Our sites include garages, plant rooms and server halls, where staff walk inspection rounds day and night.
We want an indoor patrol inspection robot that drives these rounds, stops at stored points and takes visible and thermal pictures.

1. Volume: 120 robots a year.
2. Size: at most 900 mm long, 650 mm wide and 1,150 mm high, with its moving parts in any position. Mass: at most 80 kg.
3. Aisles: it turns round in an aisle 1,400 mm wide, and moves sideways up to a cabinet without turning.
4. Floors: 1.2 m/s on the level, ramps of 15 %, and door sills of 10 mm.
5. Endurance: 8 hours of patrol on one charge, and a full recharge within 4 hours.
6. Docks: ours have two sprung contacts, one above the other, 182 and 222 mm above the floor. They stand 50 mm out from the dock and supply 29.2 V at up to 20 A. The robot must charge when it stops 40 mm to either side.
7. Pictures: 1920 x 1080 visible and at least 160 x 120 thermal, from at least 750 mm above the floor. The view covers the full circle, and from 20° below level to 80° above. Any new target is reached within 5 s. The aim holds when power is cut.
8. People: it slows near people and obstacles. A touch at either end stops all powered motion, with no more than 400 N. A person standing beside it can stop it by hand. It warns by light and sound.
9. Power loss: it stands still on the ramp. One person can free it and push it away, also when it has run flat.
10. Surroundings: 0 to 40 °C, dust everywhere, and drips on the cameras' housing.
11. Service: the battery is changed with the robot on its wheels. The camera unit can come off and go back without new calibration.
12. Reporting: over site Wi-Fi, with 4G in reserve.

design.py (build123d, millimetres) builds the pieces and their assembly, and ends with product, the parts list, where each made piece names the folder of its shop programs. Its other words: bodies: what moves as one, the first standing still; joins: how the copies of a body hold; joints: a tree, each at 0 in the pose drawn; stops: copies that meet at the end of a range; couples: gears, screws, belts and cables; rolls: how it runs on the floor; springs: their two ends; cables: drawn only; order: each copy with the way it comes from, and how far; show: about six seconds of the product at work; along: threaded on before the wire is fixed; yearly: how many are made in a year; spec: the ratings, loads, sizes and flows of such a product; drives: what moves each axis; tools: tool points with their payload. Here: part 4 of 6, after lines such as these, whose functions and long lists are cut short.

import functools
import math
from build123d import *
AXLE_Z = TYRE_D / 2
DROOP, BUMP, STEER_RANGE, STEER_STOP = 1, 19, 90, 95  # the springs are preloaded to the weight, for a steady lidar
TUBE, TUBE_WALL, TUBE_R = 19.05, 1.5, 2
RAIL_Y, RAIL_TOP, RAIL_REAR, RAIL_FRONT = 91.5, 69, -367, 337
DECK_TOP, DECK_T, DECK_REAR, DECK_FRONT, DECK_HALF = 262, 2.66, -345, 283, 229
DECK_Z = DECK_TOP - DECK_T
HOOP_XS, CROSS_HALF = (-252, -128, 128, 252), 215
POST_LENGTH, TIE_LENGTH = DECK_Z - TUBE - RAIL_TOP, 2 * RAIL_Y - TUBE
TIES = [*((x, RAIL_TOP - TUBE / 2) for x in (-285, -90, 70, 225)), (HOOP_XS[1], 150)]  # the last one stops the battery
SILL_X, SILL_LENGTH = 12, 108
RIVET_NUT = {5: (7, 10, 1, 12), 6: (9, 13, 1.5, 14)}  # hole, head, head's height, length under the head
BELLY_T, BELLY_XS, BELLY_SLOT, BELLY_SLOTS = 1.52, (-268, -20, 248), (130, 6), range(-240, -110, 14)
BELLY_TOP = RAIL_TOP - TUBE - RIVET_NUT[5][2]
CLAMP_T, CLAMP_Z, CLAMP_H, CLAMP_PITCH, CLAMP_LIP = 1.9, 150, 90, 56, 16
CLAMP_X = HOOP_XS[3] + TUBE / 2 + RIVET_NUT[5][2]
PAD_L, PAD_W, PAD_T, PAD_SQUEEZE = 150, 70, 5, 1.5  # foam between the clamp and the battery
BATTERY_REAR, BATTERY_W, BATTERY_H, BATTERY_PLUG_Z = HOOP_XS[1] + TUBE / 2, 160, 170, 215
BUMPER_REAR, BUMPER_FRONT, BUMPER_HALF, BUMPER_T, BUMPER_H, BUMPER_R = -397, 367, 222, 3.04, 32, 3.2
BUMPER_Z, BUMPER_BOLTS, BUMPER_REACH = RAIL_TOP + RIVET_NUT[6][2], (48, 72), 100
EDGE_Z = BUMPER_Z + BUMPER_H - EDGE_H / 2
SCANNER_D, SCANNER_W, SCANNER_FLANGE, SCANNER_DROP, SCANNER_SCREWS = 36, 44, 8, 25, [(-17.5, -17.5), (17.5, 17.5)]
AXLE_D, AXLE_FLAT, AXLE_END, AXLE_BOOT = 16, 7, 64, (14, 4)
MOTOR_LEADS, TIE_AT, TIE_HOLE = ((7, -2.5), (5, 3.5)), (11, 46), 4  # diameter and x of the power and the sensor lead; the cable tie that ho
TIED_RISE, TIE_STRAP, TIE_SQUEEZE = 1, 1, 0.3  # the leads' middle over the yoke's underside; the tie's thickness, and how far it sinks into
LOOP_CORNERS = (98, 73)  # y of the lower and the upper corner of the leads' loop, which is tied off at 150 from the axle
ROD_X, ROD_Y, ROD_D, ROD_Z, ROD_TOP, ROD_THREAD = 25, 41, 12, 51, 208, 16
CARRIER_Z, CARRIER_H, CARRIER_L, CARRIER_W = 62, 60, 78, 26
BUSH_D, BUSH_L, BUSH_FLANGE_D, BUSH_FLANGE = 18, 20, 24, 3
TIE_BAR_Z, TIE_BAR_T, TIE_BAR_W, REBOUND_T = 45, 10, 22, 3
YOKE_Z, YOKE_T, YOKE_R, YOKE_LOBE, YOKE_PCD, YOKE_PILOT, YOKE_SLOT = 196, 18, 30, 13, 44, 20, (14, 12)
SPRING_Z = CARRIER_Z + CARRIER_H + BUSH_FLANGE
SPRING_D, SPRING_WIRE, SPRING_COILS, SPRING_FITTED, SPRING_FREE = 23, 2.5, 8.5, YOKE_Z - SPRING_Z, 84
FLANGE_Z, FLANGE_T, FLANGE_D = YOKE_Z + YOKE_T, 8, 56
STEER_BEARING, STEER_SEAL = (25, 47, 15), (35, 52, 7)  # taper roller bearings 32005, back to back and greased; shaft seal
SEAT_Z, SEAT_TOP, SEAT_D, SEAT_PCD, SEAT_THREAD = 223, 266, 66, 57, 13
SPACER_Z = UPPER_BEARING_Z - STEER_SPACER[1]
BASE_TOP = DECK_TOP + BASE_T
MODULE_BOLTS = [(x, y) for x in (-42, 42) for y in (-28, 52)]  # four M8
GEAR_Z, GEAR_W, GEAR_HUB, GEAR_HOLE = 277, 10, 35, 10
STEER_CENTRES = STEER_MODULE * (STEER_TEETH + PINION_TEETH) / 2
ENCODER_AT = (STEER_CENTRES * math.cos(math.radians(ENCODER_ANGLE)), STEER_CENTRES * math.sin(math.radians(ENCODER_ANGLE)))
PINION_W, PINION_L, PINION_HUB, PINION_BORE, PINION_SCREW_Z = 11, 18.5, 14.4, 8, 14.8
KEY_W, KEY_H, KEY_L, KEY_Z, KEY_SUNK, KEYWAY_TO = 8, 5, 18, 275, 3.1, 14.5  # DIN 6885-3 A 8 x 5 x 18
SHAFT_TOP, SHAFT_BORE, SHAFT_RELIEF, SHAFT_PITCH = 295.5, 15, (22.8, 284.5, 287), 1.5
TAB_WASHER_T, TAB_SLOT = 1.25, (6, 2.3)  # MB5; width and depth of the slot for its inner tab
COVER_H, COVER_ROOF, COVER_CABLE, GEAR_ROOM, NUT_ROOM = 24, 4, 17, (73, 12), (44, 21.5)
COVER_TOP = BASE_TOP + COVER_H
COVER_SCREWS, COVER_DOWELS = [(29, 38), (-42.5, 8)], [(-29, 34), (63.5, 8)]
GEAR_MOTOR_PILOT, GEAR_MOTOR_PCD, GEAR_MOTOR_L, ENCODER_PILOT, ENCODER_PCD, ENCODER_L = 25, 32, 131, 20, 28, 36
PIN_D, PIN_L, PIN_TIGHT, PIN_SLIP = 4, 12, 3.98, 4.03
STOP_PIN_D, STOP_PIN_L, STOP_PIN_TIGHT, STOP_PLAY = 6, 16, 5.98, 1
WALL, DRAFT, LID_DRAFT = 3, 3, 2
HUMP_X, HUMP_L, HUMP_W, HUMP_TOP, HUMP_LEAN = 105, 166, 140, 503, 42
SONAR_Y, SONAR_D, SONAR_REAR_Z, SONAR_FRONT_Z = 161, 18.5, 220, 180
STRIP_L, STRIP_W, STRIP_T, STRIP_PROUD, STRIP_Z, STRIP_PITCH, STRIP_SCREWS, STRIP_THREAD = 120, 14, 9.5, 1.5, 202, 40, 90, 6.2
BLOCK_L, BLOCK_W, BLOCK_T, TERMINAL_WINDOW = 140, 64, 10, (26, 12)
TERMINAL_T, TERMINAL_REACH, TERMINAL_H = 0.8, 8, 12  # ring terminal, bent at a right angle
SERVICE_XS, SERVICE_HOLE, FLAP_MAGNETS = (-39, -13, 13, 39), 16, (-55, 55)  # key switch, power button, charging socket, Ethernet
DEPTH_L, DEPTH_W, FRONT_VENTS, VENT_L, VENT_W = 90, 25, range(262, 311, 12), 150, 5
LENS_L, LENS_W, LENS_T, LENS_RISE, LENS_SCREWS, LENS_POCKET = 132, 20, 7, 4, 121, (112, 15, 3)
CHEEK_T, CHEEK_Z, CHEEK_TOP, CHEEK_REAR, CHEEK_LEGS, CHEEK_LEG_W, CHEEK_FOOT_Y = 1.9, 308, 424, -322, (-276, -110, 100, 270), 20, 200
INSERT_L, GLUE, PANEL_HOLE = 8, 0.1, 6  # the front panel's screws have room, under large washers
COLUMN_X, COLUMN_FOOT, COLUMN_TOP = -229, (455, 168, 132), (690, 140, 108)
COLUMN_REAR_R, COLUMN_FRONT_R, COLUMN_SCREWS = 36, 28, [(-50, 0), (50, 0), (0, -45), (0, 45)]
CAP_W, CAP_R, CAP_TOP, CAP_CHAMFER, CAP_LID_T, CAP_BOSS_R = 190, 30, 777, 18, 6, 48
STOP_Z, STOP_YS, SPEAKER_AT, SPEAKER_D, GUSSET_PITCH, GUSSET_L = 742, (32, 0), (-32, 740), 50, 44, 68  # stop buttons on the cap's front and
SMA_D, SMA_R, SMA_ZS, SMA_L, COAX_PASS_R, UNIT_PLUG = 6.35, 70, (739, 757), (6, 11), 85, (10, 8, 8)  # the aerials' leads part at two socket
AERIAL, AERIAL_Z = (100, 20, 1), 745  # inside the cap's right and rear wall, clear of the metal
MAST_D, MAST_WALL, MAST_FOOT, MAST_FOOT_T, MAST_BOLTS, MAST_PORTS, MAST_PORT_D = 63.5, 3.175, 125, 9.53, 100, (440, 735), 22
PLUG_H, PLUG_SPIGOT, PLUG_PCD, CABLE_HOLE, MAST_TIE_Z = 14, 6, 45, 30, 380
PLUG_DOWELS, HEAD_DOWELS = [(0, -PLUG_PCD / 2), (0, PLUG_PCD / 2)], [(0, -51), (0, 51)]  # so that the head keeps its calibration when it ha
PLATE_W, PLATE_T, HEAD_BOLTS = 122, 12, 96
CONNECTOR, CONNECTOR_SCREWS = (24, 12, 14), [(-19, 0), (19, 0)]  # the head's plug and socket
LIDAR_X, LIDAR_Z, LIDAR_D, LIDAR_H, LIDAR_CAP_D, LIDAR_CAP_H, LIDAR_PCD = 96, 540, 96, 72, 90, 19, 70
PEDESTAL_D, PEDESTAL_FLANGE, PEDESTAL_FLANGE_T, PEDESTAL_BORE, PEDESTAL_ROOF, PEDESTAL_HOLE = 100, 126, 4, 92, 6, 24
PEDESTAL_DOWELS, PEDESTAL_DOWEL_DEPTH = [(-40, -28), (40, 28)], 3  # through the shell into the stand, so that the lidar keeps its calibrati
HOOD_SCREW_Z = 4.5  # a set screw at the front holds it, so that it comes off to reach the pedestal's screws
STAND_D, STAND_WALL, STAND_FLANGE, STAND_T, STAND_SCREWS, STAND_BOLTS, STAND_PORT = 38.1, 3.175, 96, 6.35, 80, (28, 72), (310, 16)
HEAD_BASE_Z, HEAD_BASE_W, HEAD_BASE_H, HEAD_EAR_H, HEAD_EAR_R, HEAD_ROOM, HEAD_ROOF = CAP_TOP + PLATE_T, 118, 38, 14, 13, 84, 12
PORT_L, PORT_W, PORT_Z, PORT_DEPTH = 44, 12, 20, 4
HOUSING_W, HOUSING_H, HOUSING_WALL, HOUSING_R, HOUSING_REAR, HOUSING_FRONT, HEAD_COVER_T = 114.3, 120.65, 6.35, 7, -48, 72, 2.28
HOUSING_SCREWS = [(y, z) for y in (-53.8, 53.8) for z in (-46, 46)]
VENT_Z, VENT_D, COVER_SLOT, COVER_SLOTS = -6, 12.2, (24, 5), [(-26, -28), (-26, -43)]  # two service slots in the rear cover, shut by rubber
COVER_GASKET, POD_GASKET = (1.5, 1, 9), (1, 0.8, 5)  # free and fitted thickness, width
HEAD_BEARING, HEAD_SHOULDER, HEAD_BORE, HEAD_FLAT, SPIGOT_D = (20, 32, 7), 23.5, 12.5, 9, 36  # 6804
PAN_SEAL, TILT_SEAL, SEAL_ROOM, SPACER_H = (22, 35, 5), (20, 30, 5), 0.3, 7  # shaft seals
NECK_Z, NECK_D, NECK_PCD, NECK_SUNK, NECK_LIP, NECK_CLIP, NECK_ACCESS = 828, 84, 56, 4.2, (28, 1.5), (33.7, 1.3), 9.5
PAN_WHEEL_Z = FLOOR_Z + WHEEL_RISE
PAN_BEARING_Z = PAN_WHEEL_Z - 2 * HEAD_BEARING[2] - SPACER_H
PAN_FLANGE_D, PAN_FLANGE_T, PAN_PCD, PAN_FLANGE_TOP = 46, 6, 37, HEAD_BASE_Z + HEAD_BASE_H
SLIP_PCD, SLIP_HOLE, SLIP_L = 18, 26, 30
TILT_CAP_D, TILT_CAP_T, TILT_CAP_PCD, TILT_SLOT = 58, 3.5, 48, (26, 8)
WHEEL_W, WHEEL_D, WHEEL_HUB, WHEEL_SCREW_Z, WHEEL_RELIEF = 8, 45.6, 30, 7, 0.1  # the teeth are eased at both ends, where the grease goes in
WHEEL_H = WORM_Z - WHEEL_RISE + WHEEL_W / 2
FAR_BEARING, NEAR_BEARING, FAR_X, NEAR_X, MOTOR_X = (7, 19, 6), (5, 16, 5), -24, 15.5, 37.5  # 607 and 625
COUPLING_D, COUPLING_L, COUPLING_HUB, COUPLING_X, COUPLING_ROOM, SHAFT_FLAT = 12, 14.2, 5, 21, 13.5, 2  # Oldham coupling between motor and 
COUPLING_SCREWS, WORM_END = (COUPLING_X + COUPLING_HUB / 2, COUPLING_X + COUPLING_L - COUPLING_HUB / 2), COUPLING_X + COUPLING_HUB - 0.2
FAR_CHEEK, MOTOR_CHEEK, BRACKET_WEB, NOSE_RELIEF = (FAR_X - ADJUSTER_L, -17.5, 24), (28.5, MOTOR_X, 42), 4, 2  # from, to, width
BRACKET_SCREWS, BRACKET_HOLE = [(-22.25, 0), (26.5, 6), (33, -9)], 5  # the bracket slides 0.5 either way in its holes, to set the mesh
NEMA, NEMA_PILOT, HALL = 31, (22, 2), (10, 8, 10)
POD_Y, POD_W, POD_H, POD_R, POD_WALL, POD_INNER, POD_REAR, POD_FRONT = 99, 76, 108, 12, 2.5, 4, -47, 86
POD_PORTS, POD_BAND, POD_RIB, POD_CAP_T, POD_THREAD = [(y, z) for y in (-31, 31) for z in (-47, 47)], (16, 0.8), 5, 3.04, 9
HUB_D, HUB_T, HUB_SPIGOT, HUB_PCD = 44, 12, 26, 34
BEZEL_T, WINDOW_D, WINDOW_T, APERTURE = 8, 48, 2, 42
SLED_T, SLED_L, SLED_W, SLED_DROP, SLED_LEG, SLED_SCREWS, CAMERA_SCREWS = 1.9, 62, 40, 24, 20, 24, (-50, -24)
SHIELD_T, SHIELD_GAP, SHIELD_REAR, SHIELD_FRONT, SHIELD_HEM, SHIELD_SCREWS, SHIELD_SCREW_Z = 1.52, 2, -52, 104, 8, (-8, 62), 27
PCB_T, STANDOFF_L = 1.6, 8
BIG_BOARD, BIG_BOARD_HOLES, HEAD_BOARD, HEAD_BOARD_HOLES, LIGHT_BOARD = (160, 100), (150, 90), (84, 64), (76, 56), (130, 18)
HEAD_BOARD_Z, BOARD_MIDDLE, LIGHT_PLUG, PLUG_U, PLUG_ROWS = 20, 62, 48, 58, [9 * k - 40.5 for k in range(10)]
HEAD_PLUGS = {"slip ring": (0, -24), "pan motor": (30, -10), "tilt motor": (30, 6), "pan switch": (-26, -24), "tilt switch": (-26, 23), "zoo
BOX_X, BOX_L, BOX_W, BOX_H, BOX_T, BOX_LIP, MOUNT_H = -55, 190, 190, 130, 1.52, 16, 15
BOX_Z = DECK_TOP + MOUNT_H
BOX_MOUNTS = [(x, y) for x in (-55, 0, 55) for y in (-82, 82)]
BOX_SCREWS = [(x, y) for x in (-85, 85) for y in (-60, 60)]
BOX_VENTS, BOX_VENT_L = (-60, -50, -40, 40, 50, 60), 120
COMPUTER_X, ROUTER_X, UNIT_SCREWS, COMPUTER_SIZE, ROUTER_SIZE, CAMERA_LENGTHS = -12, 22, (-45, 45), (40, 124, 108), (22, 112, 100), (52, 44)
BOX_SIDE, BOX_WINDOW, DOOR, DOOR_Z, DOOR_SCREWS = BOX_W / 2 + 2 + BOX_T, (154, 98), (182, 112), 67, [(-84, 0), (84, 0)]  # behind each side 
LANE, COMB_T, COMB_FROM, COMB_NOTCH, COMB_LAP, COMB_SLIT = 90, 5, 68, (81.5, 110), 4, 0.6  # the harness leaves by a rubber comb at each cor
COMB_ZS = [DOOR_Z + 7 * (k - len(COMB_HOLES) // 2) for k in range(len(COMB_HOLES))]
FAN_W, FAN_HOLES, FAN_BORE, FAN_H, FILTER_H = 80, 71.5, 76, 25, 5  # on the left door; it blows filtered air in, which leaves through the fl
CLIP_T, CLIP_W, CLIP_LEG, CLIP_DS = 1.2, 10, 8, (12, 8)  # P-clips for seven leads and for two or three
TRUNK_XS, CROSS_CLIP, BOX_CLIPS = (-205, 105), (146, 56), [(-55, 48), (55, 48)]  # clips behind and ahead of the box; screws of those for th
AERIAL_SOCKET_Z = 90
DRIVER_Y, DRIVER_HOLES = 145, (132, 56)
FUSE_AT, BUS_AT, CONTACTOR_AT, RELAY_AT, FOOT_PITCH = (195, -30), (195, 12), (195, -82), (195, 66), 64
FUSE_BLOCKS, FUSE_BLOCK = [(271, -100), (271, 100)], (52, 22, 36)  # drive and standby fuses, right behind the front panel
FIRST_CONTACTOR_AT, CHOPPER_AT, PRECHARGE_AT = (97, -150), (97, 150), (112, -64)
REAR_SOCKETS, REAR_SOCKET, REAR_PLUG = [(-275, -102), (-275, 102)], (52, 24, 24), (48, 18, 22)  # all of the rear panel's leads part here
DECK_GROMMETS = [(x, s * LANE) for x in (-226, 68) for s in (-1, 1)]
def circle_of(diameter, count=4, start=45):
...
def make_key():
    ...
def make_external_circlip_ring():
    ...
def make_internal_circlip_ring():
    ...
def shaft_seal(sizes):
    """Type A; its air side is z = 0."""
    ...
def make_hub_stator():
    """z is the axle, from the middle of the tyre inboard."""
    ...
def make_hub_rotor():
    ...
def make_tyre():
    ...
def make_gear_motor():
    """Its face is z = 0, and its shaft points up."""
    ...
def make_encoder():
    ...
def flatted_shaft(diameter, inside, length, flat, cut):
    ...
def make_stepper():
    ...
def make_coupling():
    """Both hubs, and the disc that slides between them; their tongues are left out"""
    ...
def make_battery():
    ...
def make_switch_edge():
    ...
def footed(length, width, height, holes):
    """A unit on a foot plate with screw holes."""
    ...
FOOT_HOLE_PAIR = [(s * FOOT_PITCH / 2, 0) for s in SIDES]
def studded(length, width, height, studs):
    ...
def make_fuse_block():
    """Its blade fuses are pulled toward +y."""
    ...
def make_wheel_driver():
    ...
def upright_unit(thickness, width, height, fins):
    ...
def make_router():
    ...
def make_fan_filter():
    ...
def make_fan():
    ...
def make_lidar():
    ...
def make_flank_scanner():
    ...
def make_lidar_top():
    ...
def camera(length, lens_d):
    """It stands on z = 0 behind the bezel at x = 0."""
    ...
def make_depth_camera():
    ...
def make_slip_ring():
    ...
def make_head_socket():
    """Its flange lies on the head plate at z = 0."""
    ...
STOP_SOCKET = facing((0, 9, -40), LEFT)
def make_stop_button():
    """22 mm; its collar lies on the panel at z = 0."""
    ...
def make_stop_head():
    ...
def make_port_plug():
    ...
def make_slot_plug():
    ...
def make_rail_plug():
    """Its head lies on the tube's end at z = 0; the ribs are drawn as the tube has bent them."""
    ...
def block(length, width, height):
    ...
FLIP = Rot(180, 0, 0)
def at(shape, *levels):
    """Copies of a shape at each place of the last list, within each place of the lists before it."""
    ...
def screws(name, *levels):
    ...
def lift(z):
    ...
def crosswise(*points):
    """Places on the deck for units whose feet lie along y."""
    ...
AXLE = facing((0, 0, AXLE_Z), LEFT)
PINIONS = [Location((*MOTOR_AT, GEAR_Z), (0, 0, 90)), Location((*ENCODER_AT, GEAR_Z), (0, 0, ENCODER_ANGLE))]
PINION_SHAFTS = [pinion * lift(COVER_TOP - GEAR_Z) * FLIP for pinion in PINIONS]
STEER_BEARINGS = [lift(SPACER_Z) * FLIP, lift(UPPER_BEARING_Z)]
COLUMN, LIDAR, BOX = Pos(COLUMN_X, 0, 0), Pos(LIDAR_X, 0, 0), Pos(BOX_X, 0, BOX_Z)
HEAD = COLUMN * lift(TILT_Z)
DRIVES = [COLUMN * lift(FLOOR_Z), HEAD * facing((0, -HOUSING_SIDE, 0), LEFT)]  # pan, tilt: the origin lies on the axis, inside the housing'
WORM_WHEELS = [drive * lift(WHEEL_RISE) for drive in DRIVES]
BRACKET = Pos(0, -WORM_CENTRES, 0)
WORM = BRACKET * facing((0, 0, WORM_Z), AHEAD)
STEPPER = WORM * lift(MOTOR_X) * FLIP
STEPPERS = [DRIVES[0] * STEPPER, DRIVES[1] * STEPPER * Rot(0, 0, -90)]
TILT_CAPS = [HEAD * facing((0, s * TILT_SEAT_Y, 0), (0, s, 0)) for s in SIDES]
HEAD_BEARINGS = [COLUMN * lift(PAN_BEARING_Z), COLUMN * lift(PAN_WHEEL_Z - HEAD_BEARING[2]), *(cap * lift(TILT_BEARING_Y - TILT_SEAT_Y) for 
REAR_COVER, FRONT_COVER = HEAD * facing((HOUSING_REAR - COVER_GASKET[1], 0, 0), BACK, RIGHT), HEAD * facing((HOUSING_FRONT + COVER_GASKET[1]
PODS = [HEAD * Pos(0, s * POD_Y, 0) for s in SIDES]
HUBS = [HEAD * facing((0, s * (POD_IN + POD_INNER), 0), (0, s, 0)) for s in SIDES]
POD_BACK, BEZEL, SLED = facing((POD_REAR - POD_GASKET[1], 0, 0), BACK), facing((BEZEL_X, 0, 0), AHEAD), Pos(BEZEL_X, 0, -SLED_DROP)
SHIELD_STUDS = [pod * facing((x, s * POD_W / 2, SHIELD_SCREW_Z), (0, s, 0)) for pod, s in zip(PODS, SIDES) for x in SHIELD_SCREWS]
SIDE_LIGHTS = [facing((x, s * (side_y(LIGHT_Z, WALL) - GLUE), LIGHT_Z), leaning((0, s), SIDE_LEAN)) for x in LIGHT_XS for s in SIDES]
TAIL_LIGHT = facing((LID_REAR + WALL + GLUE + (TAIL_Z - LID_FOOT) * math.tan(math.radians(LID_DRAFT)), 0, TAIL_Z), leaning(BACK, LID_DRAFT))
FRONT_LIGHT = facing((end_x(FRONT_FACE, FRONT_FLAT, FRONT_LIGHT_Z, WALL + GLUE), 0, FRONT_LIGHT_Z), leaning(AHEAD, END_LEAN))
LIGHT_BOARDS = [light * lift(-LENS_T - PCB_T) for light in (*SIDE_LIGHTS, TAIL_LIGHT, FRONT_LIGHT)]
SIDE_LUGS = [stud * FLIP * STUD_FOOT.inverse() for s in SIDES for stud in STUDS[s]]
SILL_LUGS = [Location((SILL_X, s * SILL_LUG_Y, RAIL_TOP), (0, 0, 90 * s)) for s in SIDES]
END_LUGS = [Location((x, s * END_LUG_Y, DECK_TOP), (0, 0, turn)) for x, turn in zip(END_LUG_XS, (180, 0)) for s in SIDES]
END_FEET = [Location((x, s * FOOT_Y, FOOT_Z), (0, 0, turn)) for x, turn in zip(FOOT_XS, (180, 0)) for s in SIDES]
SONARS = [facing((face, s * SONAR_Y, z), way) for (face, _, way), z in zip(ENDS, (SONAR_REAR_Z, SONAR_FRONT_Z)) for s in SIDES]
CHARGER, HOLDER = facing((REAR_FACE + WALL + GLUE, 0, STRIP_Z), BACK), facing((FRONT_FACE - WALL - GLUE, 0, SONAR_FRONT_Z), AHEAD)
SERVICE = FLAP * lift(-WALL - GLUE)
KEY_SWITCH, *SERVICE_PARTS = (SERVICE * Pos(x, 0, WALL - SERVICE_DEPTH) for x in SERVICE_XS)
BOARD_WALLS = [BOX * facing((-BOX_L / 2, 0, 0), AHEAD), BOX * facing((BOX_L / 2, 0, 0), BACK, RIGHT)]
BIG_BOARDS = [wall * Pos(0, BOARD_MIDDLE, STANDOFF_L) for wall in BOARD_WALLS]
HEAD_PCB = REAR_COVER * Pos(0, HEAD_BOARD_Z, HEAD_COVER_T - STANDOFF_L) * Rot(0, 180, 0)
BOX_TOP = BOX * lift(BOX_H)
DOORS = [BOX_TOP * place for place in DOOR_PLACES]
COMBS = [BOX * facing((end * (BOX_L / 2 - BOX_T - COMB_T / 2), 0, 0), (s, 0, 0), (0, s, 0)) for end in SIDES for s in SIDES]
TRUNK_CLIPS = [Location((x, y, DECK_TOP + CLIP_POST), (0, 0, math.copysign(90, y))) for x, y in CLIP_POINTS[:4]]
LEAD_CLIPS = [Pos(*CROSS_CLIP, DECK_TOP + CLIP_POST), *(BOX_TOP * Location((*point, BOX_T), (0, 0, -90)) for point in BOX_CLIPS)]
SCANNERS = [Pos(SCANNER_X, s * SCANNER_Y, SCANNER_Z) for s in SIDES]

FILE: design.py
REAR_PLUGS = [facing((x - REAR_SOCKET[1] / 2, y, DECK_TOP + REAR_SOCKET[2] / 2), BACK) for x, y in REAR_SOCKETS]
STOP_BUTTONS, SPEAKER = [COLUMN * face * facing((CAP_W / 2, 0, STOP_Z), AHEAD) for face in STOP_FACES], COLUMN * facing((CAP_W / 2 - WALL, *SPEAKER_AT), BACK)
AERIALS = [COLUMN * facing((0, WALL - CAP_W / 2, AERIAL_Z), LEFT), COLUMN * facing((WALL - CAP_W / 2, 0, AERIAL_Z), AHEAD)]
STOP_PLUG, SPEAKER_PLUG = STOP_BUTTONS[0] * STOP_SOCKET, SPEAKER * Pos(0, 8, 16)
BRAKE_BUTTON = COLUMN * BRAKE_PLACE
SLIP_Z = PAN_FLANGE_TOP - PAN_FLANGE_T
CLAMP = facing((CLAMP_X, 0, CLAMP_Z), AHEAD)
RAIL_Z, POST_Z = RAIL_TOP - TUBE / 2, RAIL_TOP + POST_LENGTH / 2
STRIPS = [CHARGER * Pos(0, s * STRIP_PITCH / 2, STRIP_PROUD + WALL - STRIP_T) for s in SIDES]  # plus, minus

if __name__ == "__main__":
    dowel, insert, standoff = stepped((PIN_D, 0, PIN_L)), sleeve(4, 5, INSERT_L, -INSERT_L), sleeve(3, 4.2, STANDOFF_L)
    clinch_m3, clinch_m4, geared_shaft = stepped((4.2, -0.9, 0), (6.3, 0, 1.5), bore=3), stepped((5.4, -0.9, 0), (7.9, 0, 2), bore=4), flatted_shaft(PINION_BORE, 8, 22, 7, 16)
    lens, sonar = make_lens(), stepped((SONAR_D - 0.3, -24, 3 * GLUE), (23, 3 * GLUE, 1.8))
    steer_rings, (head_rings, far_rings, near_rings) = taper_rings(STEER_BEARING), (bearing_rings(sizes) for sizes in (HEAD_BEARING, FAR_BEARING, NEAR_BEARING))
    assembly = Compound(children=[
        lift(DECK_Z) * make_deck(),  # Deck-1
        *at(make_rail(), [facing((RAIL_MIDDLE, s * RAIL_Y, RAIL_Z), AHEAD, UP) for s in SIDES]),  # Rail
        *at(make_rail_plug(), [facing((x, s * RAIL_Y, RAIL_Z), way) for x, way in ((RAIL_REAR, BACK), (RAIL_FRONT, AHEAD)) for s in SIDES]),  # Rail plug
        *at(make_post(), [Pos(x, s * RAIL_Y, POST_Z) for x in HOOP_XS[:3] for s in SIDES]),  # Post
        *at(make_front_post(), [Pos(HOOP_XS[3], s * RAIL_Y, POST_Z) for s in SIDES]),  # Front post
        *at(make_cross_tube(), [facing((x, 0, DECK_Z - TUBE / 2), LEFT) for x in HOOP_XS]),  # Cross tube
        *at(make_tie(), [facing((x, 0, z), LEFT) for x, z in TIES]),  # Tie
        *at(make_sill(), [facing((SILL_X, s * SILL_MIDDLE, RAIL_Z), (0, s, 0), UP) for s in SIDES]),  # Sill
        *at(make_scanner_plate(), SCANNERS),  # Scanner plate
        *at(make_flank_scanner(), SCANNERS),  # Flank scanner

        *screws("Scanner screw", SCANNERS, on_top(SCANNER_SCREWS, SCANNER_FLANGE)),  # Scanner screw
        *at(weld_nut(8), beneath(DECK_NUTS[8], DECK_Z)),  # Weld nut
        *at(weld_nut(5), beneath(DECK_NUTS[5], DECK_Z)),  # Stand nut
        *at(weld_nut(4), beneath(DECK_NUTS[4], DECK_Z)),  # Deck nut
        *at(rivet_nut(5), beneath(BELLY_POINTS, RAIL_TOP - TUBE)),  # Belly nut
        *at(rivet_nut(5), CLAMP, on_top(square_of(2 * RAIL_Y, CLAMP_PITCH), -RIVET_NUT[5][2])),  # Clamp nut
        *at(sheet_grommet(DECK_T), on_top(DECK_GROMMETS, DECK_TOP)),  # Deck grommet
        lift(BELLY_TOP) * make_belly_plate(),  # Belly plate-1
        *screws("Belly screw", beneath(BELLY_POINTS, BELLY_TOP - BELLY_T)),  # Belly screw
        Pos(BATTERY_REAR, 0, RAIL_TOP) * make_battery(),  # Battery-1
        CLAMP * make_battery_clamp(),  # Battery clamp-1
        CLAMP * lift(-PAD_T) * block(PAD_L, PAD_W, PAD_T),  # Battery pad-1
        *screws("Clamp screw", CLAMP, on_top(square_of(2 * RAIL_Y, CLAMP_PITCH), CLAMP_T)),  # Clamp screw
        *at(make_bumper_bar(), BUMPERS),  # Bumper bar
        *at(make_switch_edge(), BUMPERS, Location((0, 0, EDGE_Z - BUMPER_Z), (0, 0, 90))),  # Switch edge
        *at(rivet_nut(6), BUMPERS, on_top(BUMPER_POINTS, RAIL_TOP - BUMPER_Z)),  # Bumper nut
        *screws("Bumper screw", BUMPERS, on_top(BUMPER_POINTS, BUMPER_T)),  # Bumper screw

        *at(make_module_base(), MODULES, lift(DECK_TOP)),  # Module base
        *screws("Module bolt", MODULES, on_top(MODULE_BOLTS, BASE_TOP)),  # Module bolt
        *at(make_bearing_seat(), MODULES, lift(SEAT_Z)),  # Bearing seat
        *screws("Seat screw", MODULES, on_top(circle_of(SEAT_PCD), BASE_TOP - 5.5)),  # Seat screw
        *at(shaft_seal(STEER_SEAL), MODULES, lift(SEAT_Z + SEAL_ROOM)),  # Shaft seal
        *at(steer_rings[0], MODULES, STEER_BEARINGS),  # Steering inner ring
        *at(steer_rings[1], MODULES, STEER_BEARINGS),  # Steering outer ring
        *at(make_steering_spacer(), MODULES, lift(SPACER_Z)),  # Steering spacer
        *at(make_steering_shaft(), MODULES, lift(FLANGE_Z)),  # Steering shaft
        *at(make_key(), MODULES, facing((STEER_BEARING[0] / 2 - KEY_SUNK, 0, KEY_Z), AHEAD, UP)),  # Key
        *at(make_steering_gear(), MODULES, lift(SEAT_TOP)),  # Steering gear
        *at(stepped((STOP_PIN_D, 0, STOP_PIN_L)), MODULES, Pos(*GEAR_PIN, GEAR_Z)),  # Gear pin
        *at(make_tab_washer(), MODULES, lift(GEAR_Z + GEAR_W)),  # Tab washer
        *at(make_lock_nut(), MODULES, lift(GEAR_Z + GEAR_W + TAB_WASHER_T)),  # Lock nut
        *at(sleeve(SHAFT_BORE - 2, SHAFT_BORE - 0.1, COVER_TOP + 3 - FLANGE_Z + 3), MODULES, lift(FLANGE_Z - 3)),  # Cable liner
        *at(make_gear_cover(), MODULES, lift(BASE_TOP)),  # Gear cover
        *at(dowel, MODULES, on_top(COVER_DOWELS, BASE_TOP - PIN_L / 2)),  # Cover dowel
        *screws("Gear cover screw", MODULES, on_top(COVER_SCREWS, COVER_TOP)),  # Gear cover screw
        *at(make_gear_motor(), MODULES, PINION_SHAFTS[0] * Rot(0, 0, 90)),  # Steering motor
        *at(geared_shaft, MODULES, PINION_SHAFTS[0]),  # Steering motor shaft
        *screws("Motor screw", MODULES, beneath(MOTOR_SCREWS, COVER_TOP - COVER_ROOF)),  # Motor screw
        *at(make_encoder(), MODULES, facing((*ENCODER_AT, COVER_TOP), DOWN)),  # Encoder
        *at(geared_shaft, MODULES, PINION_SHAFTS[1]),  # Encoder shaft
        *screws("Encoder screw", MODULES, beneath(ENCODER_SCREWS, COVER_TOP - COVER_ROOF)),  # Encoder screw
        *at(make_pinion(), MODULES, PINIONS),  # Pinion
        *screws("Pinion set screw", MODULES, PINIONS, facing((7, 0, PINION_SCREW_Z), AHEAD)),  # Pinion set screw
        *at(make_yoke(), MODULES, lift(YOKE_Z)),  # Yoke
        *at(dowel, MODULES, Pos(*YOKE_PIN, FLANGE_Z - PIN_L / 2)),  # Yoke dowel
        *screws("Yoke screw", MODULES, beneath(circle_of(YOKE_PCD), YOKE_Z + 5.5)),  # Yoke screw
        *at(make_cable_tie(), MODULES, Pos(0, TIE_AT[1], YOKE_Z)),  # Cable tie
        *at(make_guide_rod(), MODULES, on_top(ROD_POINTS, ROD_Z)),  # Guide rod
        *screws("Rod screw", MODULES, on_top(ROD_POINTS, FLANGE_Z)),  # Rod screw
        *at(sleeve(ROD_D - 0.4, 17, SPRING_FITTED - BUMP), MODULES, on_top(ROD_POINTS, SPRING_Z + BUMP)),  # Bump stop
        *at(make_spring(), MODULES, on_top(ROD_POINTS, SPRING_Z)),  # Spring
        *at(make_hub_carrier(), MODULES, Pos(0, ROD_Y, CARRIER_Z)),  # Hub carrier
        *at(stepped((BUSH_D + 0.03, BUSH_FLANGE - BUSH_L, 0), (BUSH_FLANGE_D, 0, BUSH_FLANGE), bore=ROD_D), MODULES, on_top(ROD_POINTS, CARRIER_Z + CARRIER_H) + beneath(ROD_POINTS, CARRIER_Z)),  # Bush
        *at(sleeve(ROD_D - 0.4, 20, REBOUND_T), MODULES, on_top(ROD_POINTS, TIE_BAR_Z + TIE_BAR_T)),  # Rebound ring
        *at(make_tie_bar(), MODULES, Pos(0, ROD_Y, TIE_BAR_Z)),  # Tie bar
        *screws("Tie bar screw", MODULES, beneath(ROD_POINTS, TIE_BAR_Z)),  # Tie bar screw
        *at(make_hub_stator(), MODULES, AXLE),  # Hub stator
        *at(make_hub_rotor(), MODULES, AXLE),  # Hub rotor
        *at(make_tyre(), MODULES, AXLE),  # Tyre
        *at(hexagon_nut(AXLE_D, 24, 8), MODULES, AXLE * lift(ROD_Y + CARRIER_W / 2)),  # Axle nut
        *screws("Axle set screw", MODULES, facing((0, ROD_Y, AXLE_Z - AXLE_FLAT - 12), DOWN)),  # Axle set screw

        *at(make_wheel_driver(), [Pos(0, s * DRIVER_Y, DECK_TOP) for s in SIDES]),  # Wheel driver
        *screws("Driver screw", on_top(DRIVER_POINTS, DECK_TOP + 3)),  # Driver screw
        Pos(*FUSE_AT, DECK_TOP) * studded(52, 24, 22, (-15, 15)),  # Fuse-1
        Pos(*BUS_AT, DECK_TOP) * studded(52, 22, 16, (-18, 0, 18)),  # Minus bar-1
        *at(studded(48, 44, 58, (-13, 13)), [*crosswise(FIRST_CONTACTOR_AT), Pos(*CONTACTOR_AT, DECK_TOP)]),  # Contactor
        Pos(*PRECHARGE_AT, DECK_TOP) * footed(50, 16, 16, FOOT_HOLE_PAIR),  # Precharge resistor-1
        crosswise(CHOPPER_AT)[0] * footed(52, 44, 46, FOOT_HOLE_PAIR),  # Brake chopper-1
        *at(footed(*REAR_SOCKET, FOOT_HOLE_PAIR), crosswise(*REAR_SOCKETS)),  # Rear socket
        *at(block(*REAR_PLUG), REAR_PLUGS),  # Rear plug
        Pos(*RELAY_AT, DECK_TOP) * footed(52, 46, 84, FOOT_HOLE_PAIR),  # Safety relay-1
        *at(make_fuse_block(), crosswise(*FUSE_BLOCKS)),  # Fuse block
        *screws("Switchgear screw", on_top(SWITCHGEAR_POINTS, DECK_TOP + 3)),  # Switchgear screw
        *at(sleeve(4, 15, MOUNT_H), on_top(MOUNT_POINTS, DECK_TOP)),  # Rubber mount
        *screws("Mount screw", beneath(MOUNT_POINTS, DECK_Z)),  # Mount screw
        BOX * make_box_tray(),  # Box tray-1
        *screws("Tray screw", BOX, on_top(BOX_MOUNTS, BOX_T)),  # Tray screw
        *at(block(30, BOX_VENT_L + 10, 2), BOX, beneath([(x, 0) for x in BOX_VENTS[1::3]], 0)),  # Dust screen
        *at(make_lead_comb(), COMBS),  # Lead comb
        *at(standoff, BOARD_WALLS, on_top(BOARD_POINTS, 0)),  # Board standoff
        BIG_BOARDS[0] * make_power_board(),  # Power board-1
        BIG_BOARDS[1] * make_motion_board(),  # Motion board-1
        *screws("Board screw", BIG_BOARDS, on_top(square_of(*BIG_BOARD_HOLES), PCB_T)),  # Board screw
        BOX * Pos(COMPUTER_X, 0, BOX_T) * upright_unit(*COMPUTER_SIZE, 11),  # Computer-1
        BOX * Pos(ROUTER_X, 0, BOX_T) * make_router(),  # Router-1
        *screws("Unit screw", BOX, beneath(UNIT_POINTS, 0)),  # Unit screw
        *at(clinch_m3, BOX_TOP, beneath(BOX_SCREWS, -BOX_T)),  # Box nut
        BOX_TOP * make_box_cover(),  # Box cover-1
        *screws("Box screw", BOX_TOP, on_top(BOX_SCREWS, BOX_T)),  # Box screw
        *at(clinch_m3, DOORS, beneath(DOOR_SCREWS, -BOX_T)),  # Door nut
        DOORS[0] * make_box_door(),  # Box door-1
        DOORS[1] * make_fan_door(),  # Fan door-1
        *at(make_thumb_screw(), DOORS, on_top(DOOR_SCREWS, BOX_T)),  # Door screw
        *at(clinch_m4, DOORS[1], beneath(square_of(FAN_HOLES), 0)),  # Fan nut
        DOORS[1] * lift(BOX_T) * make_fan(),  # Fan-1
        DOORS[1] * lift(BOX_T + FAN_H) * make_fan_filter(),  # Fan filter-1
        *screws("Fan screw", DOORS[1], on_top(square_of(FAN_HOLES), BOX_T + FAN_H + FILTER_H)),  # Fan screw
        *at(make_clip_post(), on_top(CLIP_POINTS, DECK_TOP)),  # Clip post
        *screws("Clip post screw", beneath(CLIP_POINTS, DECK_Z)),  # Clip post screw
        *at(clinch_m4, BOX_TOP, beneath(BOX_CLIPS, 0)),  # Clip nut
        *at(p_clip(CLIP_DS[0]), TRUNK_CLIPS),  # Trunk clip
        *at(p_clip(CLIP_DS[1]), LEAD_CLIPS),  # Lead clip
        *screws("Clip screw", TRUNK_CLIPS + LEAD_CLIPS, lift(2 * CLIP_T)),  # Clip screw

        Location() * make_right_cheek(),  # Right cheek-1
        Location() * make_left_cheek(),  # Left cheek-1
        *screws("Cheek screw", on_top(CHEEK_POINTS, DECK_TOP + CHEEK_T)),  # Cheek screw
        *at(clinch_m4, SKIRT_SCREWS[-1] + SKIRT_SCREWS[1], lift(-WALL - CHEEK_T) * FLIP),  # Cheek nut
        *at(sheet_grommet(CHEEK_T), STUDS[-1] + STUDS[1]),  # Panel grommet
        *screws("Skirt screw", SKIRT_SCREWS[-1] + SKIRT_SCREWS[1]),  # Skirt screw
        Location() * make_top_shell(),  # Top shell-1
        Location() * make_right_panel(),  # Right panel-1
        Location() * make_left_panel(),  # Left panel-1
        Location() * make_rear_panel(),  # Rear panel-1
        Location() * make_front_panel(),  # Front panel-1
        *at(make_side_lug(), SIDE_LUGS),  # Side lug
        *at(make_sill_lug(), SILL_LUGS),  # Sill lug
        *at(make_rear_lug(), END_LUGS[:2]),  # Rear lug
        *at(make_front_lug(), END_LUGS[2:]),  # Front lug
        *at(make_end_foot(), END_FEET),  # End foot
        *at(insert, END_LUGS, FLIP),  # Lug insert
        *at(insert, SILL_LUGS, FLIP),  # Sill insert
        *at(insert, END_FEET, FLIP),  # Foot insert
        *at(insert, PANEL_SCREWS),  # Panel insert
        *at(sleeve(4.3, 12, 1, WALL), PANEL_SCREWS),  # Panel washer
        *screws("Panel screw", PANEL_SCREWS, lift(WALL + 1)),  # Panel screw
        *screws("Lug screw", END_LUGS, lift(-DECK_T) * FLIP),  # Lug screw
        *screws("Sill screw", SILL_LUGS, lift(-TUBE_WALL) * FLIP),  # Sill screw
        *screws("Foot screw", END_FEET, lift(-BUMPER_T) * FLIP),  # Foot screw
        *at(lens, [*SIDE_LIGHTS[:2], FRONT_LIGHT]),  # Blue lens
        *at(lens, [*SIDE_LIGHTS[2:], TAIL_LIGHT]),  # Red lens
        *at(make_light_board(), LIGHT_BOARDS),  # Light board
        *screws("Light screw", LIGHT_BOARDS, beneath([(s * LENS_SCREWS / 2, 0) for s in SIDES], 0)),  # Light screw
        *at(sonar, SONARS),  # Sonar
        RANGER * make_rangefinder_seat(),  # Rangefinder seat-1
        RANGER * sonar,  # Rangefinder-1
        CHARGER * make_charging_block(),  # Charging block-1
        *at(make_charging_strip(), STRIPS),  # Charging strip
        *screws("Strip screw", CHARGER, beneath(square_of(STRIP_SCREWS, STRIP_PITCH), -BLOCK_T)),  # Strip screw
        *at(make_terminal(), STRIPS, FLIP),  # Ring terminal
        *screws("Terminal screw", STRIPS, FLIP * lift(TERMINAL_T)),  # Terminal screw
        SERVICE * make_service_box(),  # Service box-1
        SERVICE * make_service_flap(),  # Service flap-1
        *at(stepped((6, 0, 3)), SERVICE, on_top([(x, 0) for x in FLAP_MAGNETS], -3)),  # Box magnet
        *at(stepped((6, 0, 2)), SERVICE, on_top([(x, 0) for x in FLAP_MAGNETS], 0)),  # Flap magnet
        SERVICE_PARTS[0] * stepped((16, -22, 0), (18, 0, 2), (12, 2, 3)),  # Power button-1
        SERVICE_PARTS[1] * stepped((16, -14, 0), (19, 0, 2), (16, 2, 9)),  # Charge socket-1
        SERVICE_PARTS[2] * stepped((16, -18, 0), (19, 0, 2), (12, 2, 12)),  # Service port-1
        KEY_SWITCH * stepped((16, -24, 0), (19, 0, 3), (13, 3, 6)),  # Key switch-1
        *at(hexagon_nut(16, 19, 3), [*SERVICE_PARTS, KEY_SWITCH, BRAKE_BUTTON], lift(-WALL) * FLIP),  # Panel nut
        HOLDER * make_camera_holder(),  # Camera holder-1
        HOLDER * lift(WALL - DEPTH_W) * make_depth_camera(),  # Depth camera-1
        *screws("Depth camera screw", HOLDER, beneath([(s * 22.5, 0) for s in SIDES], -DEPTH_W)),  # Depth camera screw

        *at(make_stand_flange(), LIDAR, [lift(DECK_TOP), lift(STAND_TOP)]),  # Stand flange
        LIDAR * lift(STAND_Z) * make_stand_tube(),  # Stand tube-1
        LIDAR * facing((-STAND_D / 2, 0, STAND_PORT[0]), BACK) * grommet(STAND_PORT[1]),  # Stand grommet-1
        *screws("Stand screw", on_top(STAND_BOLT_POINTS, STAND_Z)),  # Stand screw
        *at(dowel, LIDAR, on_top(PEDESTAL_DOWELS, STAND_TOP)),  # Lidar dowel
        LIDAR * lift(HUMP_TOP) * make_lidar_pedestal(),  # Lidar pedestal-1
        *screws("Pedestal screw", LIDAR, on_top(square_of(STAND_SCREWS), HUMP_TOP + PEDESTAL_FLANGE_T)),  # Pedestal screw
        LIDAR * lift(LIDAR_Z) * make_lidar(),  # Lidar-1
        LIDAR * lift(LIDAR_Z + LIDAR_H) * make_lidar_top(),  # Lidar top-1
        *screws("Lidar screw", LIDAR, beneath(circle_of(LIDAR_PCD, start=0), LIDAR_Z - PEDESTAL_ROOF)),  # Lidar screw
        LIDAR * lift(LIDAR_Z + LIDAR_H) * make_lidar_hood(),  # Lidar hood-1
        LIDAR * lift(LIDAR_Z + LIDAR_H) * HOOD_INSERT * insert,  # Hood insert-1
        *screws("Hood set screw", LIDAR * facing((LIDAR_CAP_D / 2 + 12, 0, LIDAR_Z + LIDAR_H + HOOD_SCREW_Z), AHEAD)),  # Hood set screw

        COLUMN * lift(DECK_TOP) * make_mast_foot(),  # Mast foot-1
        COLUMN * lift(MAST_Z) * make_mast(),  # Mast-1
        COLUMN * lift(MAST_TOP) * make_mast_plug(),  # Mast plug-1
        *at(grommet(MAST_PORT_D), COLUMN, [facing((MAST_D / 2, 0, z), AHEAD) for z in MAST_PORTS]),  # Mast grommet
        COLUMN * lift(MAST_TIE_Z) * make_mast_tie(),  # Mast tie-1
        *at(dowel, COLUMN, on_top(PLUG_DOWELS, CAP_TOP - PIN_L / 2)),  # Plug dowel
        *screws("Mast bolt", on_top(MAST_BOLT_POINTS, MAST_Z)),  # Mast bolt
        COLUMN * make_column_cover(),  # Column cover-1
        COLUMN * make_column_cap(),  # Column cap-1
        *screws("Column screw", COLUMN, on_top(COLUMN_SCREWS, COLUMN_TOP[0] + WALL)),  # Column screw
        *at(insert, COLUMN, on_top(circle_of(2 * CAP_BOSS_R), CAP_TOP - CAP_LID_T)),  # Cap insert
        *at(make_stop_button(), STOP_BUTTONS),  # Stop button
        *at(make_stop_head(), STOP_BUTTONS),  # Stop button head
        *at(sleeve(22, 29, 6, -WALL - 6), STOP_BUTTONS),  # Stop button nut
        BRAKE_BUTTON * stepped((16, -22, 0), (18, 0, 2), (12, 2, 3)),  # Brake button-1
        *at(block(*AERIAL), AERIALS),  # Aerial
        SPEAKER * stepped((SPEAKER_D, 0, 3), (38, 3, 8), (26, 8, 16)),  # Speaker-1
        SPEAKER_PLUG * block(*UNIT_PLUG),  # Speaker plug-1
        STOP_PLUG * block(*UNIT_PLUG),  # Stop button plug-1
        *at(stepped((9, -SMA_L[0], 0), (SMA_D, 0, SMA_L[1])), COLUMN, SMA_PLACES),  # Aerial socket
        *at(hexagon_nut(SMA_D, 8, 2, WALL), COLUMN, SMA_PLACES),  # Aerial nut
        COLUMN * lift(CAP_TOP - CAP_LID_T) * make_cap_lid(),  # Cap lid-1
        COLUMN * lift(CAP_TOP) * make_head_plate(),  # Head plate-1
        *at(dowel, COLUMN, on_top(HEAD_DOWELS, HEAD_BASE_Z - PIN_L / 2)),  # Head dowel
        *screws("Head plate screw", COLUMN, on_top(circle_of(PLUG_PCD), HEAD_BASE_Z - 6.5)),  # Head plate screw
        *screws("Cap screw", COLUMN, on_top(circle_of(2 * CAP_BOSS_R), HEAD_BASE_Z)),  # Cap screw
        COLUMN * lift(HEAD_BASE_Z) * make_head_socket(),  # Head socket-1
        COLUMN * lift(HEAD_BASE_Z + 2) * block(*CONNECTOR[:2], 12),  # Head plug-1
        *screws("Socket screw", COLUMN, on_top(CONNECTOR_SCREWS, HEAD_BASE_Z + 2)),  # Socket screw

        COLUMN * lift(HEAD_BASE_Z) * make_head_base(),  # Head base-1
        *screws("Head bolt", COLUMN, on_top(square_of(HEAD_BOLTS), HEAD_BASE_Z + HEAD_EAR_H)),  # Head bolt
        COLUMN * facing((PORT_DEPTH - HEAD_BASE_W / 2, 0, HEAD_BASE_Z + PORT_Z), BACK) * make_port_plug(),  # Port plug-1
        COLUMN * lift(PAN_FLANGE_TOP) * make_pan_shaft(),  # Pan shaft-1
        *screws("Pan shaft screw", COLUMN, beneath(circle_of(PAN_PCD), PAN_FLANGE_TOP - HEAD_ROOF)),  # Pan shaft screw
        COLUMN * lift(SLIP_Z) * make_slip_ring(),  # Slip ring-1
        COLUMN * lift(SLIP_Z) * stepped((5, SLIP_L - 6, SLIP_L + 6)),  # Slip ring rotor-1
        *screws("Slip ring screw", COLUMN, beneath(circle_of(SLIP_PCD, 2, 0), SLIP_Z - 2)),  # Slip ring screw
        COLUMN * lift(PAN_WHEEL_Z + WHEEL_H) * make_external_circlip_ring(),  # Shaft circlip-1
        COLUMN * lift(NECK_Z) * make_neck(),  # Neck-1
        *screws("Neck screw", COLUMN, beneath(circle_of(NECK_PCD, start=0), NECK_Z + NECK_SUNK)),  # Neck screw
        COLUMN * lift(PAN_BEARING_Z - 1.2) * make_internal_circlip_ring(),  # Bore circlip-1
        COLUMN * lift(PAN_BEARING_Z + HEAD_BEARING[2]) * make_pan_spacer(),  # Pan spacer-1
        COLUMN * lift(PAN_BEARING_Z + HEAD_BEARING[2]) * make_pan_sleeve(),  # Pan sleeve-1
        COLUMN * lift(NECK_Z + SEAL_ROOM) * shaft_seal(PAN_SEAL),  # Pan seal-1
        *at(head_rings[0], HEAD_BEARINGS),  # Head inner ring
        *at(head_rings[1], HEAD_BEARINGS),  # Head outer ring
        HEAD * make_head_housing(),  # Head housing-1

        *at(dowel, HEAD, TILT_PINS, lift(-HOUSING_WALL)),  # Tilt stop pin
        *at(make_worm_wheel(), WORM_WHEELS),  # Worm wheel
        *screws("Wheel set screw", WORM_WHEELS, facing((-HEAD_FLAT - 6, 0, WHEEL_SCREW_Z), BACK)),  # Wheel set screw
        *at(stepped((4, 0, 2)), WORM_WHEELS, facing((0, 2.2 - WHEEL_HUB / 2, WHEEL_SCREW_Z), RIGHT)),  # Home magnet
        *at(make_worm_bracket(), DRIVES, BRACKET),  # Worm bracket
        *screws("Bracket screw", DRIVES, BRACKET, beneath(BRACKET_SCREWS, -HOUSING_WALL)),  # Bracket screw
        *at(block(*HALL), DRIVES, BRACKET * Pos(0, HALL[1] / 2, BRACKET_WEB)),  # Hall switch
        *at(make_worm(), DRIVES, WORM),  # Worm
        *at(make_worm_adjuster(), DRIVES, WORM * lift(FAR_X)),  # Worm adjuster
        *at(make_coupling(), DRIVES, WORM * lift(COUPLING_X)),  # Coupling
        *screws("Coupling set screw", DRIVES, WORM, [facing((0, SHAFT_FLAT + 4, x), LEFT) for x in COUPLING_SCREWS]),  # Coupling set screw
        *at(far_rings[0], DRIVES, WORM * lift(FAR_X)),  # Far inner ring
        *at(far_rings[1], DRIVES, WORM * lift(FAR_X)),  # Far outer ring
        *at(near_rings[0], DRIVES, WORM * lift(NEAR_X)),  # Near inner ring
        *at(near_rings[1], DRIVES, WORM * lift(NEAR_X)),  # Near outer ring
        *at(make_stepper(), STEPPERS),  # Stepper
        *at(flatted_shaft(5, 6.8, 7, SHAFT_FLAT + 2.5, COUPLING_HUB), DRIVES, STEPPER * Rot(0, 0, -90)),  # Stepper shaft
        *screws("Stepper screw", DRIVES, WORM, beneath(square_of(NEMA), MOTOR_CHEEK[0])),  # Stepper screw
        HEAD * facing((0, 0, 0), LEFT) * make_tilt_shaft(),  # Tilt shaft-1
        *at(make_tilt_cap(), TILT_CAPS),  # Tilt cap
        *screws("Tilt cap screw", TILT_CAPS, on_top(circle_of(TILT_CAP_PCD, start=0), TILT_CAP_T)),  # Tilt cap screw
        *at(shaft_seal(TILT_SEAL), TILT_CAPS, lift(TILT_CAP_T) * FLIP),  # Tilt seal
        *at(make_cover_gasket(), [REAR_COVER, FRONT_COVER], FLIP),  # Cover gasket
        REAR_COVER * make_head_rear_cover(),  # Head rear cover-1
        FRONT_COVER * make_head_front_cover(),  # Head front cover-1
        *screws("Head cover screw", [REAR_COVER, FRONT_COVER], on_top(HOUSING_SCREWS, HEAD_COVER_T)),  # Head cover screw
        REAR_COVER * Pos(0, VENT_Z, HEAD_COVER_T) * stepped((VENT_D - 0.3, -4, 0), (16, 0, 3)),  # Vent-1
        *at(make_slot_plug(), REAR_COVER, on_top(COVER_SLOTS, HEAD_COVER_T)),  # Slot plug
        *at(standoff, REAR_COVER, beneath(HEAD_STANDOFFS, HEAD_COVER_T)),  # Head standoff
        HEAD_PCB * make_head_board(),  # Head board-1
        *screws("Head board screw", HEAD_PCB, on_top(square_of(*HEAD_BOARD_HOLES), PCB_T)),  # Head board screw
        PODS[0] * make_right_pod(),  # Right pod-1
        PODS[1] * make_left_pod(),  # Left pod-1
        *at(make_pod_hub(), HUBS),  # Pod hub
        *screws("Hub screw", HUBS, beneath(circle_of(HUB_PCD), -POD_INNER)),  # Hub screw
        *screws("Hub set screw", HUBS, facing((-HEAD_FLAT - 12, 0, HUB_T / 2), BACK)),  # Hub set screw
        *at(make_pod_gasket(), PODS, [POD_BACK, BEZEL], FLIP),  # Pod gasket
        *at(make_pod_back(), PODS, POD_BACK),  # Pod back
        *screws("Pod back screw", PODS, POD_BACK, on_top(POD_PORTS, POD_CAP_T)),  # Pod back screw
        *at(make_pod_bezel(), PODS, BEZEL),  # Pod bezel
        *screws("Bezel screw", PODS, BEZEL, on_top(POD_PORTS, BEZEL_T)),  # Bezel screw
        PODS[0] * BEZEL * lift(BEZEL_T - WINDOW_T - 1) * stepped((WINDOW_D, 0, WINDOW_T)),  # Glass window-1
        PODS[1] * BEZEL * lift(BEZEL_T - WINDOW_T - 1) * stepped((WINDOW_D, 0, WINDOW_T)),  # Germanium window-1
        *at(make_camera_sled(), PODS, SLED),  # Camera sled
        *screws("Sled screw", PODS, BEZEL, beneath(SLED_POINTS, -SLED_T)),  # Sled screw
        PODS[0] * SLED * camera(CAMERA_LENGTHS[0], 38),  # Zoom camera-1
        PODS[1] * SLED * camera(CAMERA_LENGTHS[1], 28),  # Thermal camera-1
        *screws("Camera screw", PODS, SLED, beneath([(x, 0) for x in CAMERA_SCREWS], -SLED_T)),  # Camera screw
        PODS[0] * make_right_shield(),  # Right shield-1
        PODS[1] * make_left_shield(),  # Left shield-1
        *at(sleeve(3.2, 7, SHIELD_GAP), SHIELD_STUDS),  # Shield spacer
        *screws("Shield screw", SHIELD_STUDS, lift(SHIELD_GAP + SHIELD_T)),  # Shield screw
    ])


# ---- Cables

ROW = [BOX_Z + BOARD_MIDDLE + v for v in PLUG_ROWS]  # heights of the plugs on both boards in the box
POWER_X, MOTION_X = (BOX_X + s * (BOX_L / 2 - STANDOFF_L - PCB_T) for s in SIDES)
POWER_BEND, MOTION_BEND = (BOX_X + s * 66 for s in SIDES)
PAIR, COAX, PLUS, MINUS = 3.6, 2.8, 2.1, -2.1  # sheathed cable of two to four cores; two single leads lie so far over and under their plug's row
LOW_LANE, STRAIGHT = 114, 16  # the drivers' supply; a lead turns so far from a comb or a clip
RED_WIRE, BLACK_WIRE, SHEATH, NETWORK = "red plastic", "black plastic", "dark grey rubber", "blue plastic"


def towards(place, way=UP):
    """A direction of that place, in the product's frame."""
    return tuple(round(v, 4) for v in (place * Pos(*way)).position - place.position)


def spot(place, point=(0, 0, 0)):
    return [round(v, 3) for v in (place * Pos(*point)).position]


def cable(d, finish, *corners, beside=0):
    """Straight runs between corners, which are bent at 3.2 diameters, its own or those of a thicker lead beside it. A corner is a point of the frame, or (body, point)."""
    bodies, points = zip(*((c[0], Vector(*c[1])) if len(c) == 2 else ("frame", Vector(*c)) for c in corners))
    ways = [(b - a).normalized() for a, b in zip(points, points[1:])]
    stations = [(bodies[0], points[0], ways[0])]
    for body, point, before, after in zip(bodies[1:], points[1:], ways, ways[1:]):
        back = 3.2 * max(d, beside) * math.tan(math.radians(before.get_angle(after)) / 2)
        stations += [(body, point - before * back, before), (body, point + after * back, after)] if back > 0.1 else [(body, point, after)]
    stations.append((bodies[-1], points[-1], ways[-1]))
    return {"d": d, "finish": finish, "through": [[body, [round(v, 2) for v in point], [round(v, 3) for v in way]] for body, point, way in stations]}


def from_power(side, row, up=0):
    return [(x, side * PLUG_U, ROW[row] + up) for x in (POWER_X, POWER_BEND)]


def from_motion(side, row, up=0):
    return [(x, side * PLUG_U, ROW[row] + up) for x in (MOTION_X, MOTION_BEND)]


def combed(start, end, hole, on=STRAIGHT):
    """A lead goes from a board's plug or a unit's socket to the side of the box, and out through that hole of the comb at the rear (-1) or the front (1)."""
    x, y, z = start[-1]
    lane, height, wall = math.copysign(LANE, y), BOX_Z + COMB_ZS[hole], BOX_X + end * BOX_L / 2
    inside = [(x, lane, height)] if len(start) > 1 else [(x, lane, z), (wall - end * STRAIGHT, lane, height)]
    return [*start, *inside, (wall + end * on, lane, height)]


def in_clip(clip, diameter, place, end=1, on=STRAIGHT):
    """The corners before and behind a clip whose leads run along x, toward that end; place: (y, z) in the bundle."""
    x, y, z = spot(clip, (-diameter / 2 - CLIP_LEG, 0, diameter / 2 + CLIP_T))
    return [(x + end * along, y + place[0], z + place[1]) for along in (-STRAIGHT, on)]


def trunk(end, side, k, on=STRAIGHT):
    return in_clip(TRUNK_CLIPS[(end > 0) * 2 + (side > 0)], CLIP_DS[0], [*circle_of(CLIP_DS[0] - 4, 6, -90), (0, 0)][k], end, on)


def clipped(start, end, hole, k, on=STRAIGHT):
    """Out through the comb, and on as lead k of the bundle in the clip beyond it."""
    return [*combed(start, end, hole), *trunk(end, start[0][1], k, on)]


def over_box(k):
    rear, front = (in_clip(clip, CLIP_DS[1], circle_of(CLIP_DS[1] - 4, 3, 90)[k]) for clip in LEAD_CLIPS[1:])
    return [(BOX_X - BOX_L / 2 - STRAIGHT, *rear[0][1:]), front[1]]


def to_rear_socket(start, pin):
    """pin: its place along the connector, outward."""
    x, y = REAR_SOCKETS[start[-1][1] > 0]
    y += pin * math.copysign(1, y)
    return [*level(start, (x, y)), (x, y, DECK_TOP + REAR_SOCKET[2])]


def from_rear_plug(side, pin, on=STRAIGHT):
    x, y, z = spot(REAR_PLUGS[side > 0], (0, 0, REAR_PLUG[2]))
    return [(x - along, y + side * pin, z) for along in (0, on)]


def up_the_mast(tied_y, y, z, x):
    """Under the mast's tie and into its lower port, at (y, z) in the grommet, to the corner at x inside."""
    face = COLUMN_X + math.sqrt((MAST_D / 2 + 2.4) ** 2 - tied_y**2)
    return [(face, tied_y, MAST_TIE_Z - 42), (face, tied_y, MAST_TIE_Z + 8), (face + 22, y, MAST_LOW + z), (COLUMN_X + x, y, MAST_LOW + z)]


def into_cap(start, z, x):
    """On up the mast, and out of its upper port to the corner at x."""
    return [*start, (*start[-1][:2], MAST_HIGH + z), (COLUMN_X + x, start[-1][1], MAST_HIGH + z)]


def level(start, *points):
    """A run goes on at the height where it is, through points (x, y)."""
    return [*start, *((x, y, start[-1][2]) for x, y in points)]


def socket(x, width, height, side, level):
    """The mouth of a socket on the computer or the router."""
    return BOX_X + x, side * (width / 2 + 4), BOX_Z + BOX_T + height * (level + 1) / 4


def in_head(*points, body="head"):
    return [(body, spot(HEAD, point)) for point in points]


def from_head_board(name, out):
    y, z = HEAD_PLUGS[name]
    return in_head((HOUSING_REAR - COVER_GASKET[1] - HEAD_COVER_T + STANDOFF_L + PCB_T, y, HEAD_BOARD_Z + z), (out, y, HEAD_BOARD_Z + z))


def behind(place, *depths, across=0):
    return [spot(place, (across, 0, -depth)) for depth in depths]


def wheel_cables(wheel, module):
    """Hub motor, steering motor and steering encoder of one module."""
    x, y, _ = module.position
    end, side, front = math.copysign(1, x), math.copysign(1, y), x > 0
    on = lambda body, *point: (f"{wheel} {body}", spot(module, point))
    plug, (eye_x, eye_y, eye_z) = spot(module, (0, STEER_CENTRES + 21.5, COVER_TOP + GEAR_MOTOR_L - 7)), spot(module, (*ENCODER_AT, COVER_TOP + ENCODER_L + 5))
    (motor_row, motor_hole), (encoder_row, encoder_hole) = ((9, 11), (5, 13)) if front else ((7, 10), (4, 8))
    (lower, upper), tied_z, power_d = LOOP_CORNERS, YOKE_Z + TIED_RISE, MOTOR_LEADS[0][0]
    return [
        *(cable(d, SHEATH, on("carrier", u, AXLE_END + AXLE_BOOT[1], AXLE_Z), on("carrier", u, lower, AXLE_Z), on("fork", u, upper, tied_z), on("fork", u, 0, tied_z),
                spot(module, (u, 0, TWIST_TOP)), (end * 50, side * lane, TWIST_TOP), (end * 50, side * lane, DRIVER_TOP), beside=power_d) for (d, u), lane in zip(MOTOR_LEADS, (171, 164))),
        cable(5, SHEATH, *combed(from_motion(side, motor_row), end, motor_hole), (x, plug[1] - side * 18, plug[2]), plug),
        cable(4, SHEATH, *combed(from_motion(side, encoder_row), end, encoder_hole), (x + math.copysign(32, eye_x - x), side * 125, 362), (eye_x, eye_y, 362), (eye_x, eye_y, eye_z))]


COMPUTER_SOCKET, ROUTER_SOCKET = functools.partial(socket, COMPUTER_X, *COMPUTER_SIZE[1:]), functools.partial(socket, ROUTER_X, *ROUTER_SIZE[1:])
COMPUTER_AT, ROUTER_AT, DRIVER_TOP, PLUG_TOP = BOX_X + COMPUTER_X, BOX_X + ROUTER_X, DECK_TOP + 40, BATTERY_PLUG_Z + 13
MAST_LOW, MAST_HIGH, TWIST_TOP, BLOCK_TOP, SOCKET_Z = *MAST_PORTS, 435, DECK_TOP + FUSE_BLOCK[2], HEAD_BASE_Z - CONNECTOR[2]
AERIAL_LEAD_Z = BOX_Z + BOX_T + AERIAL_SOCKET_Z
WHEELS = ["rear right", "rear left", "front right", "front left"]
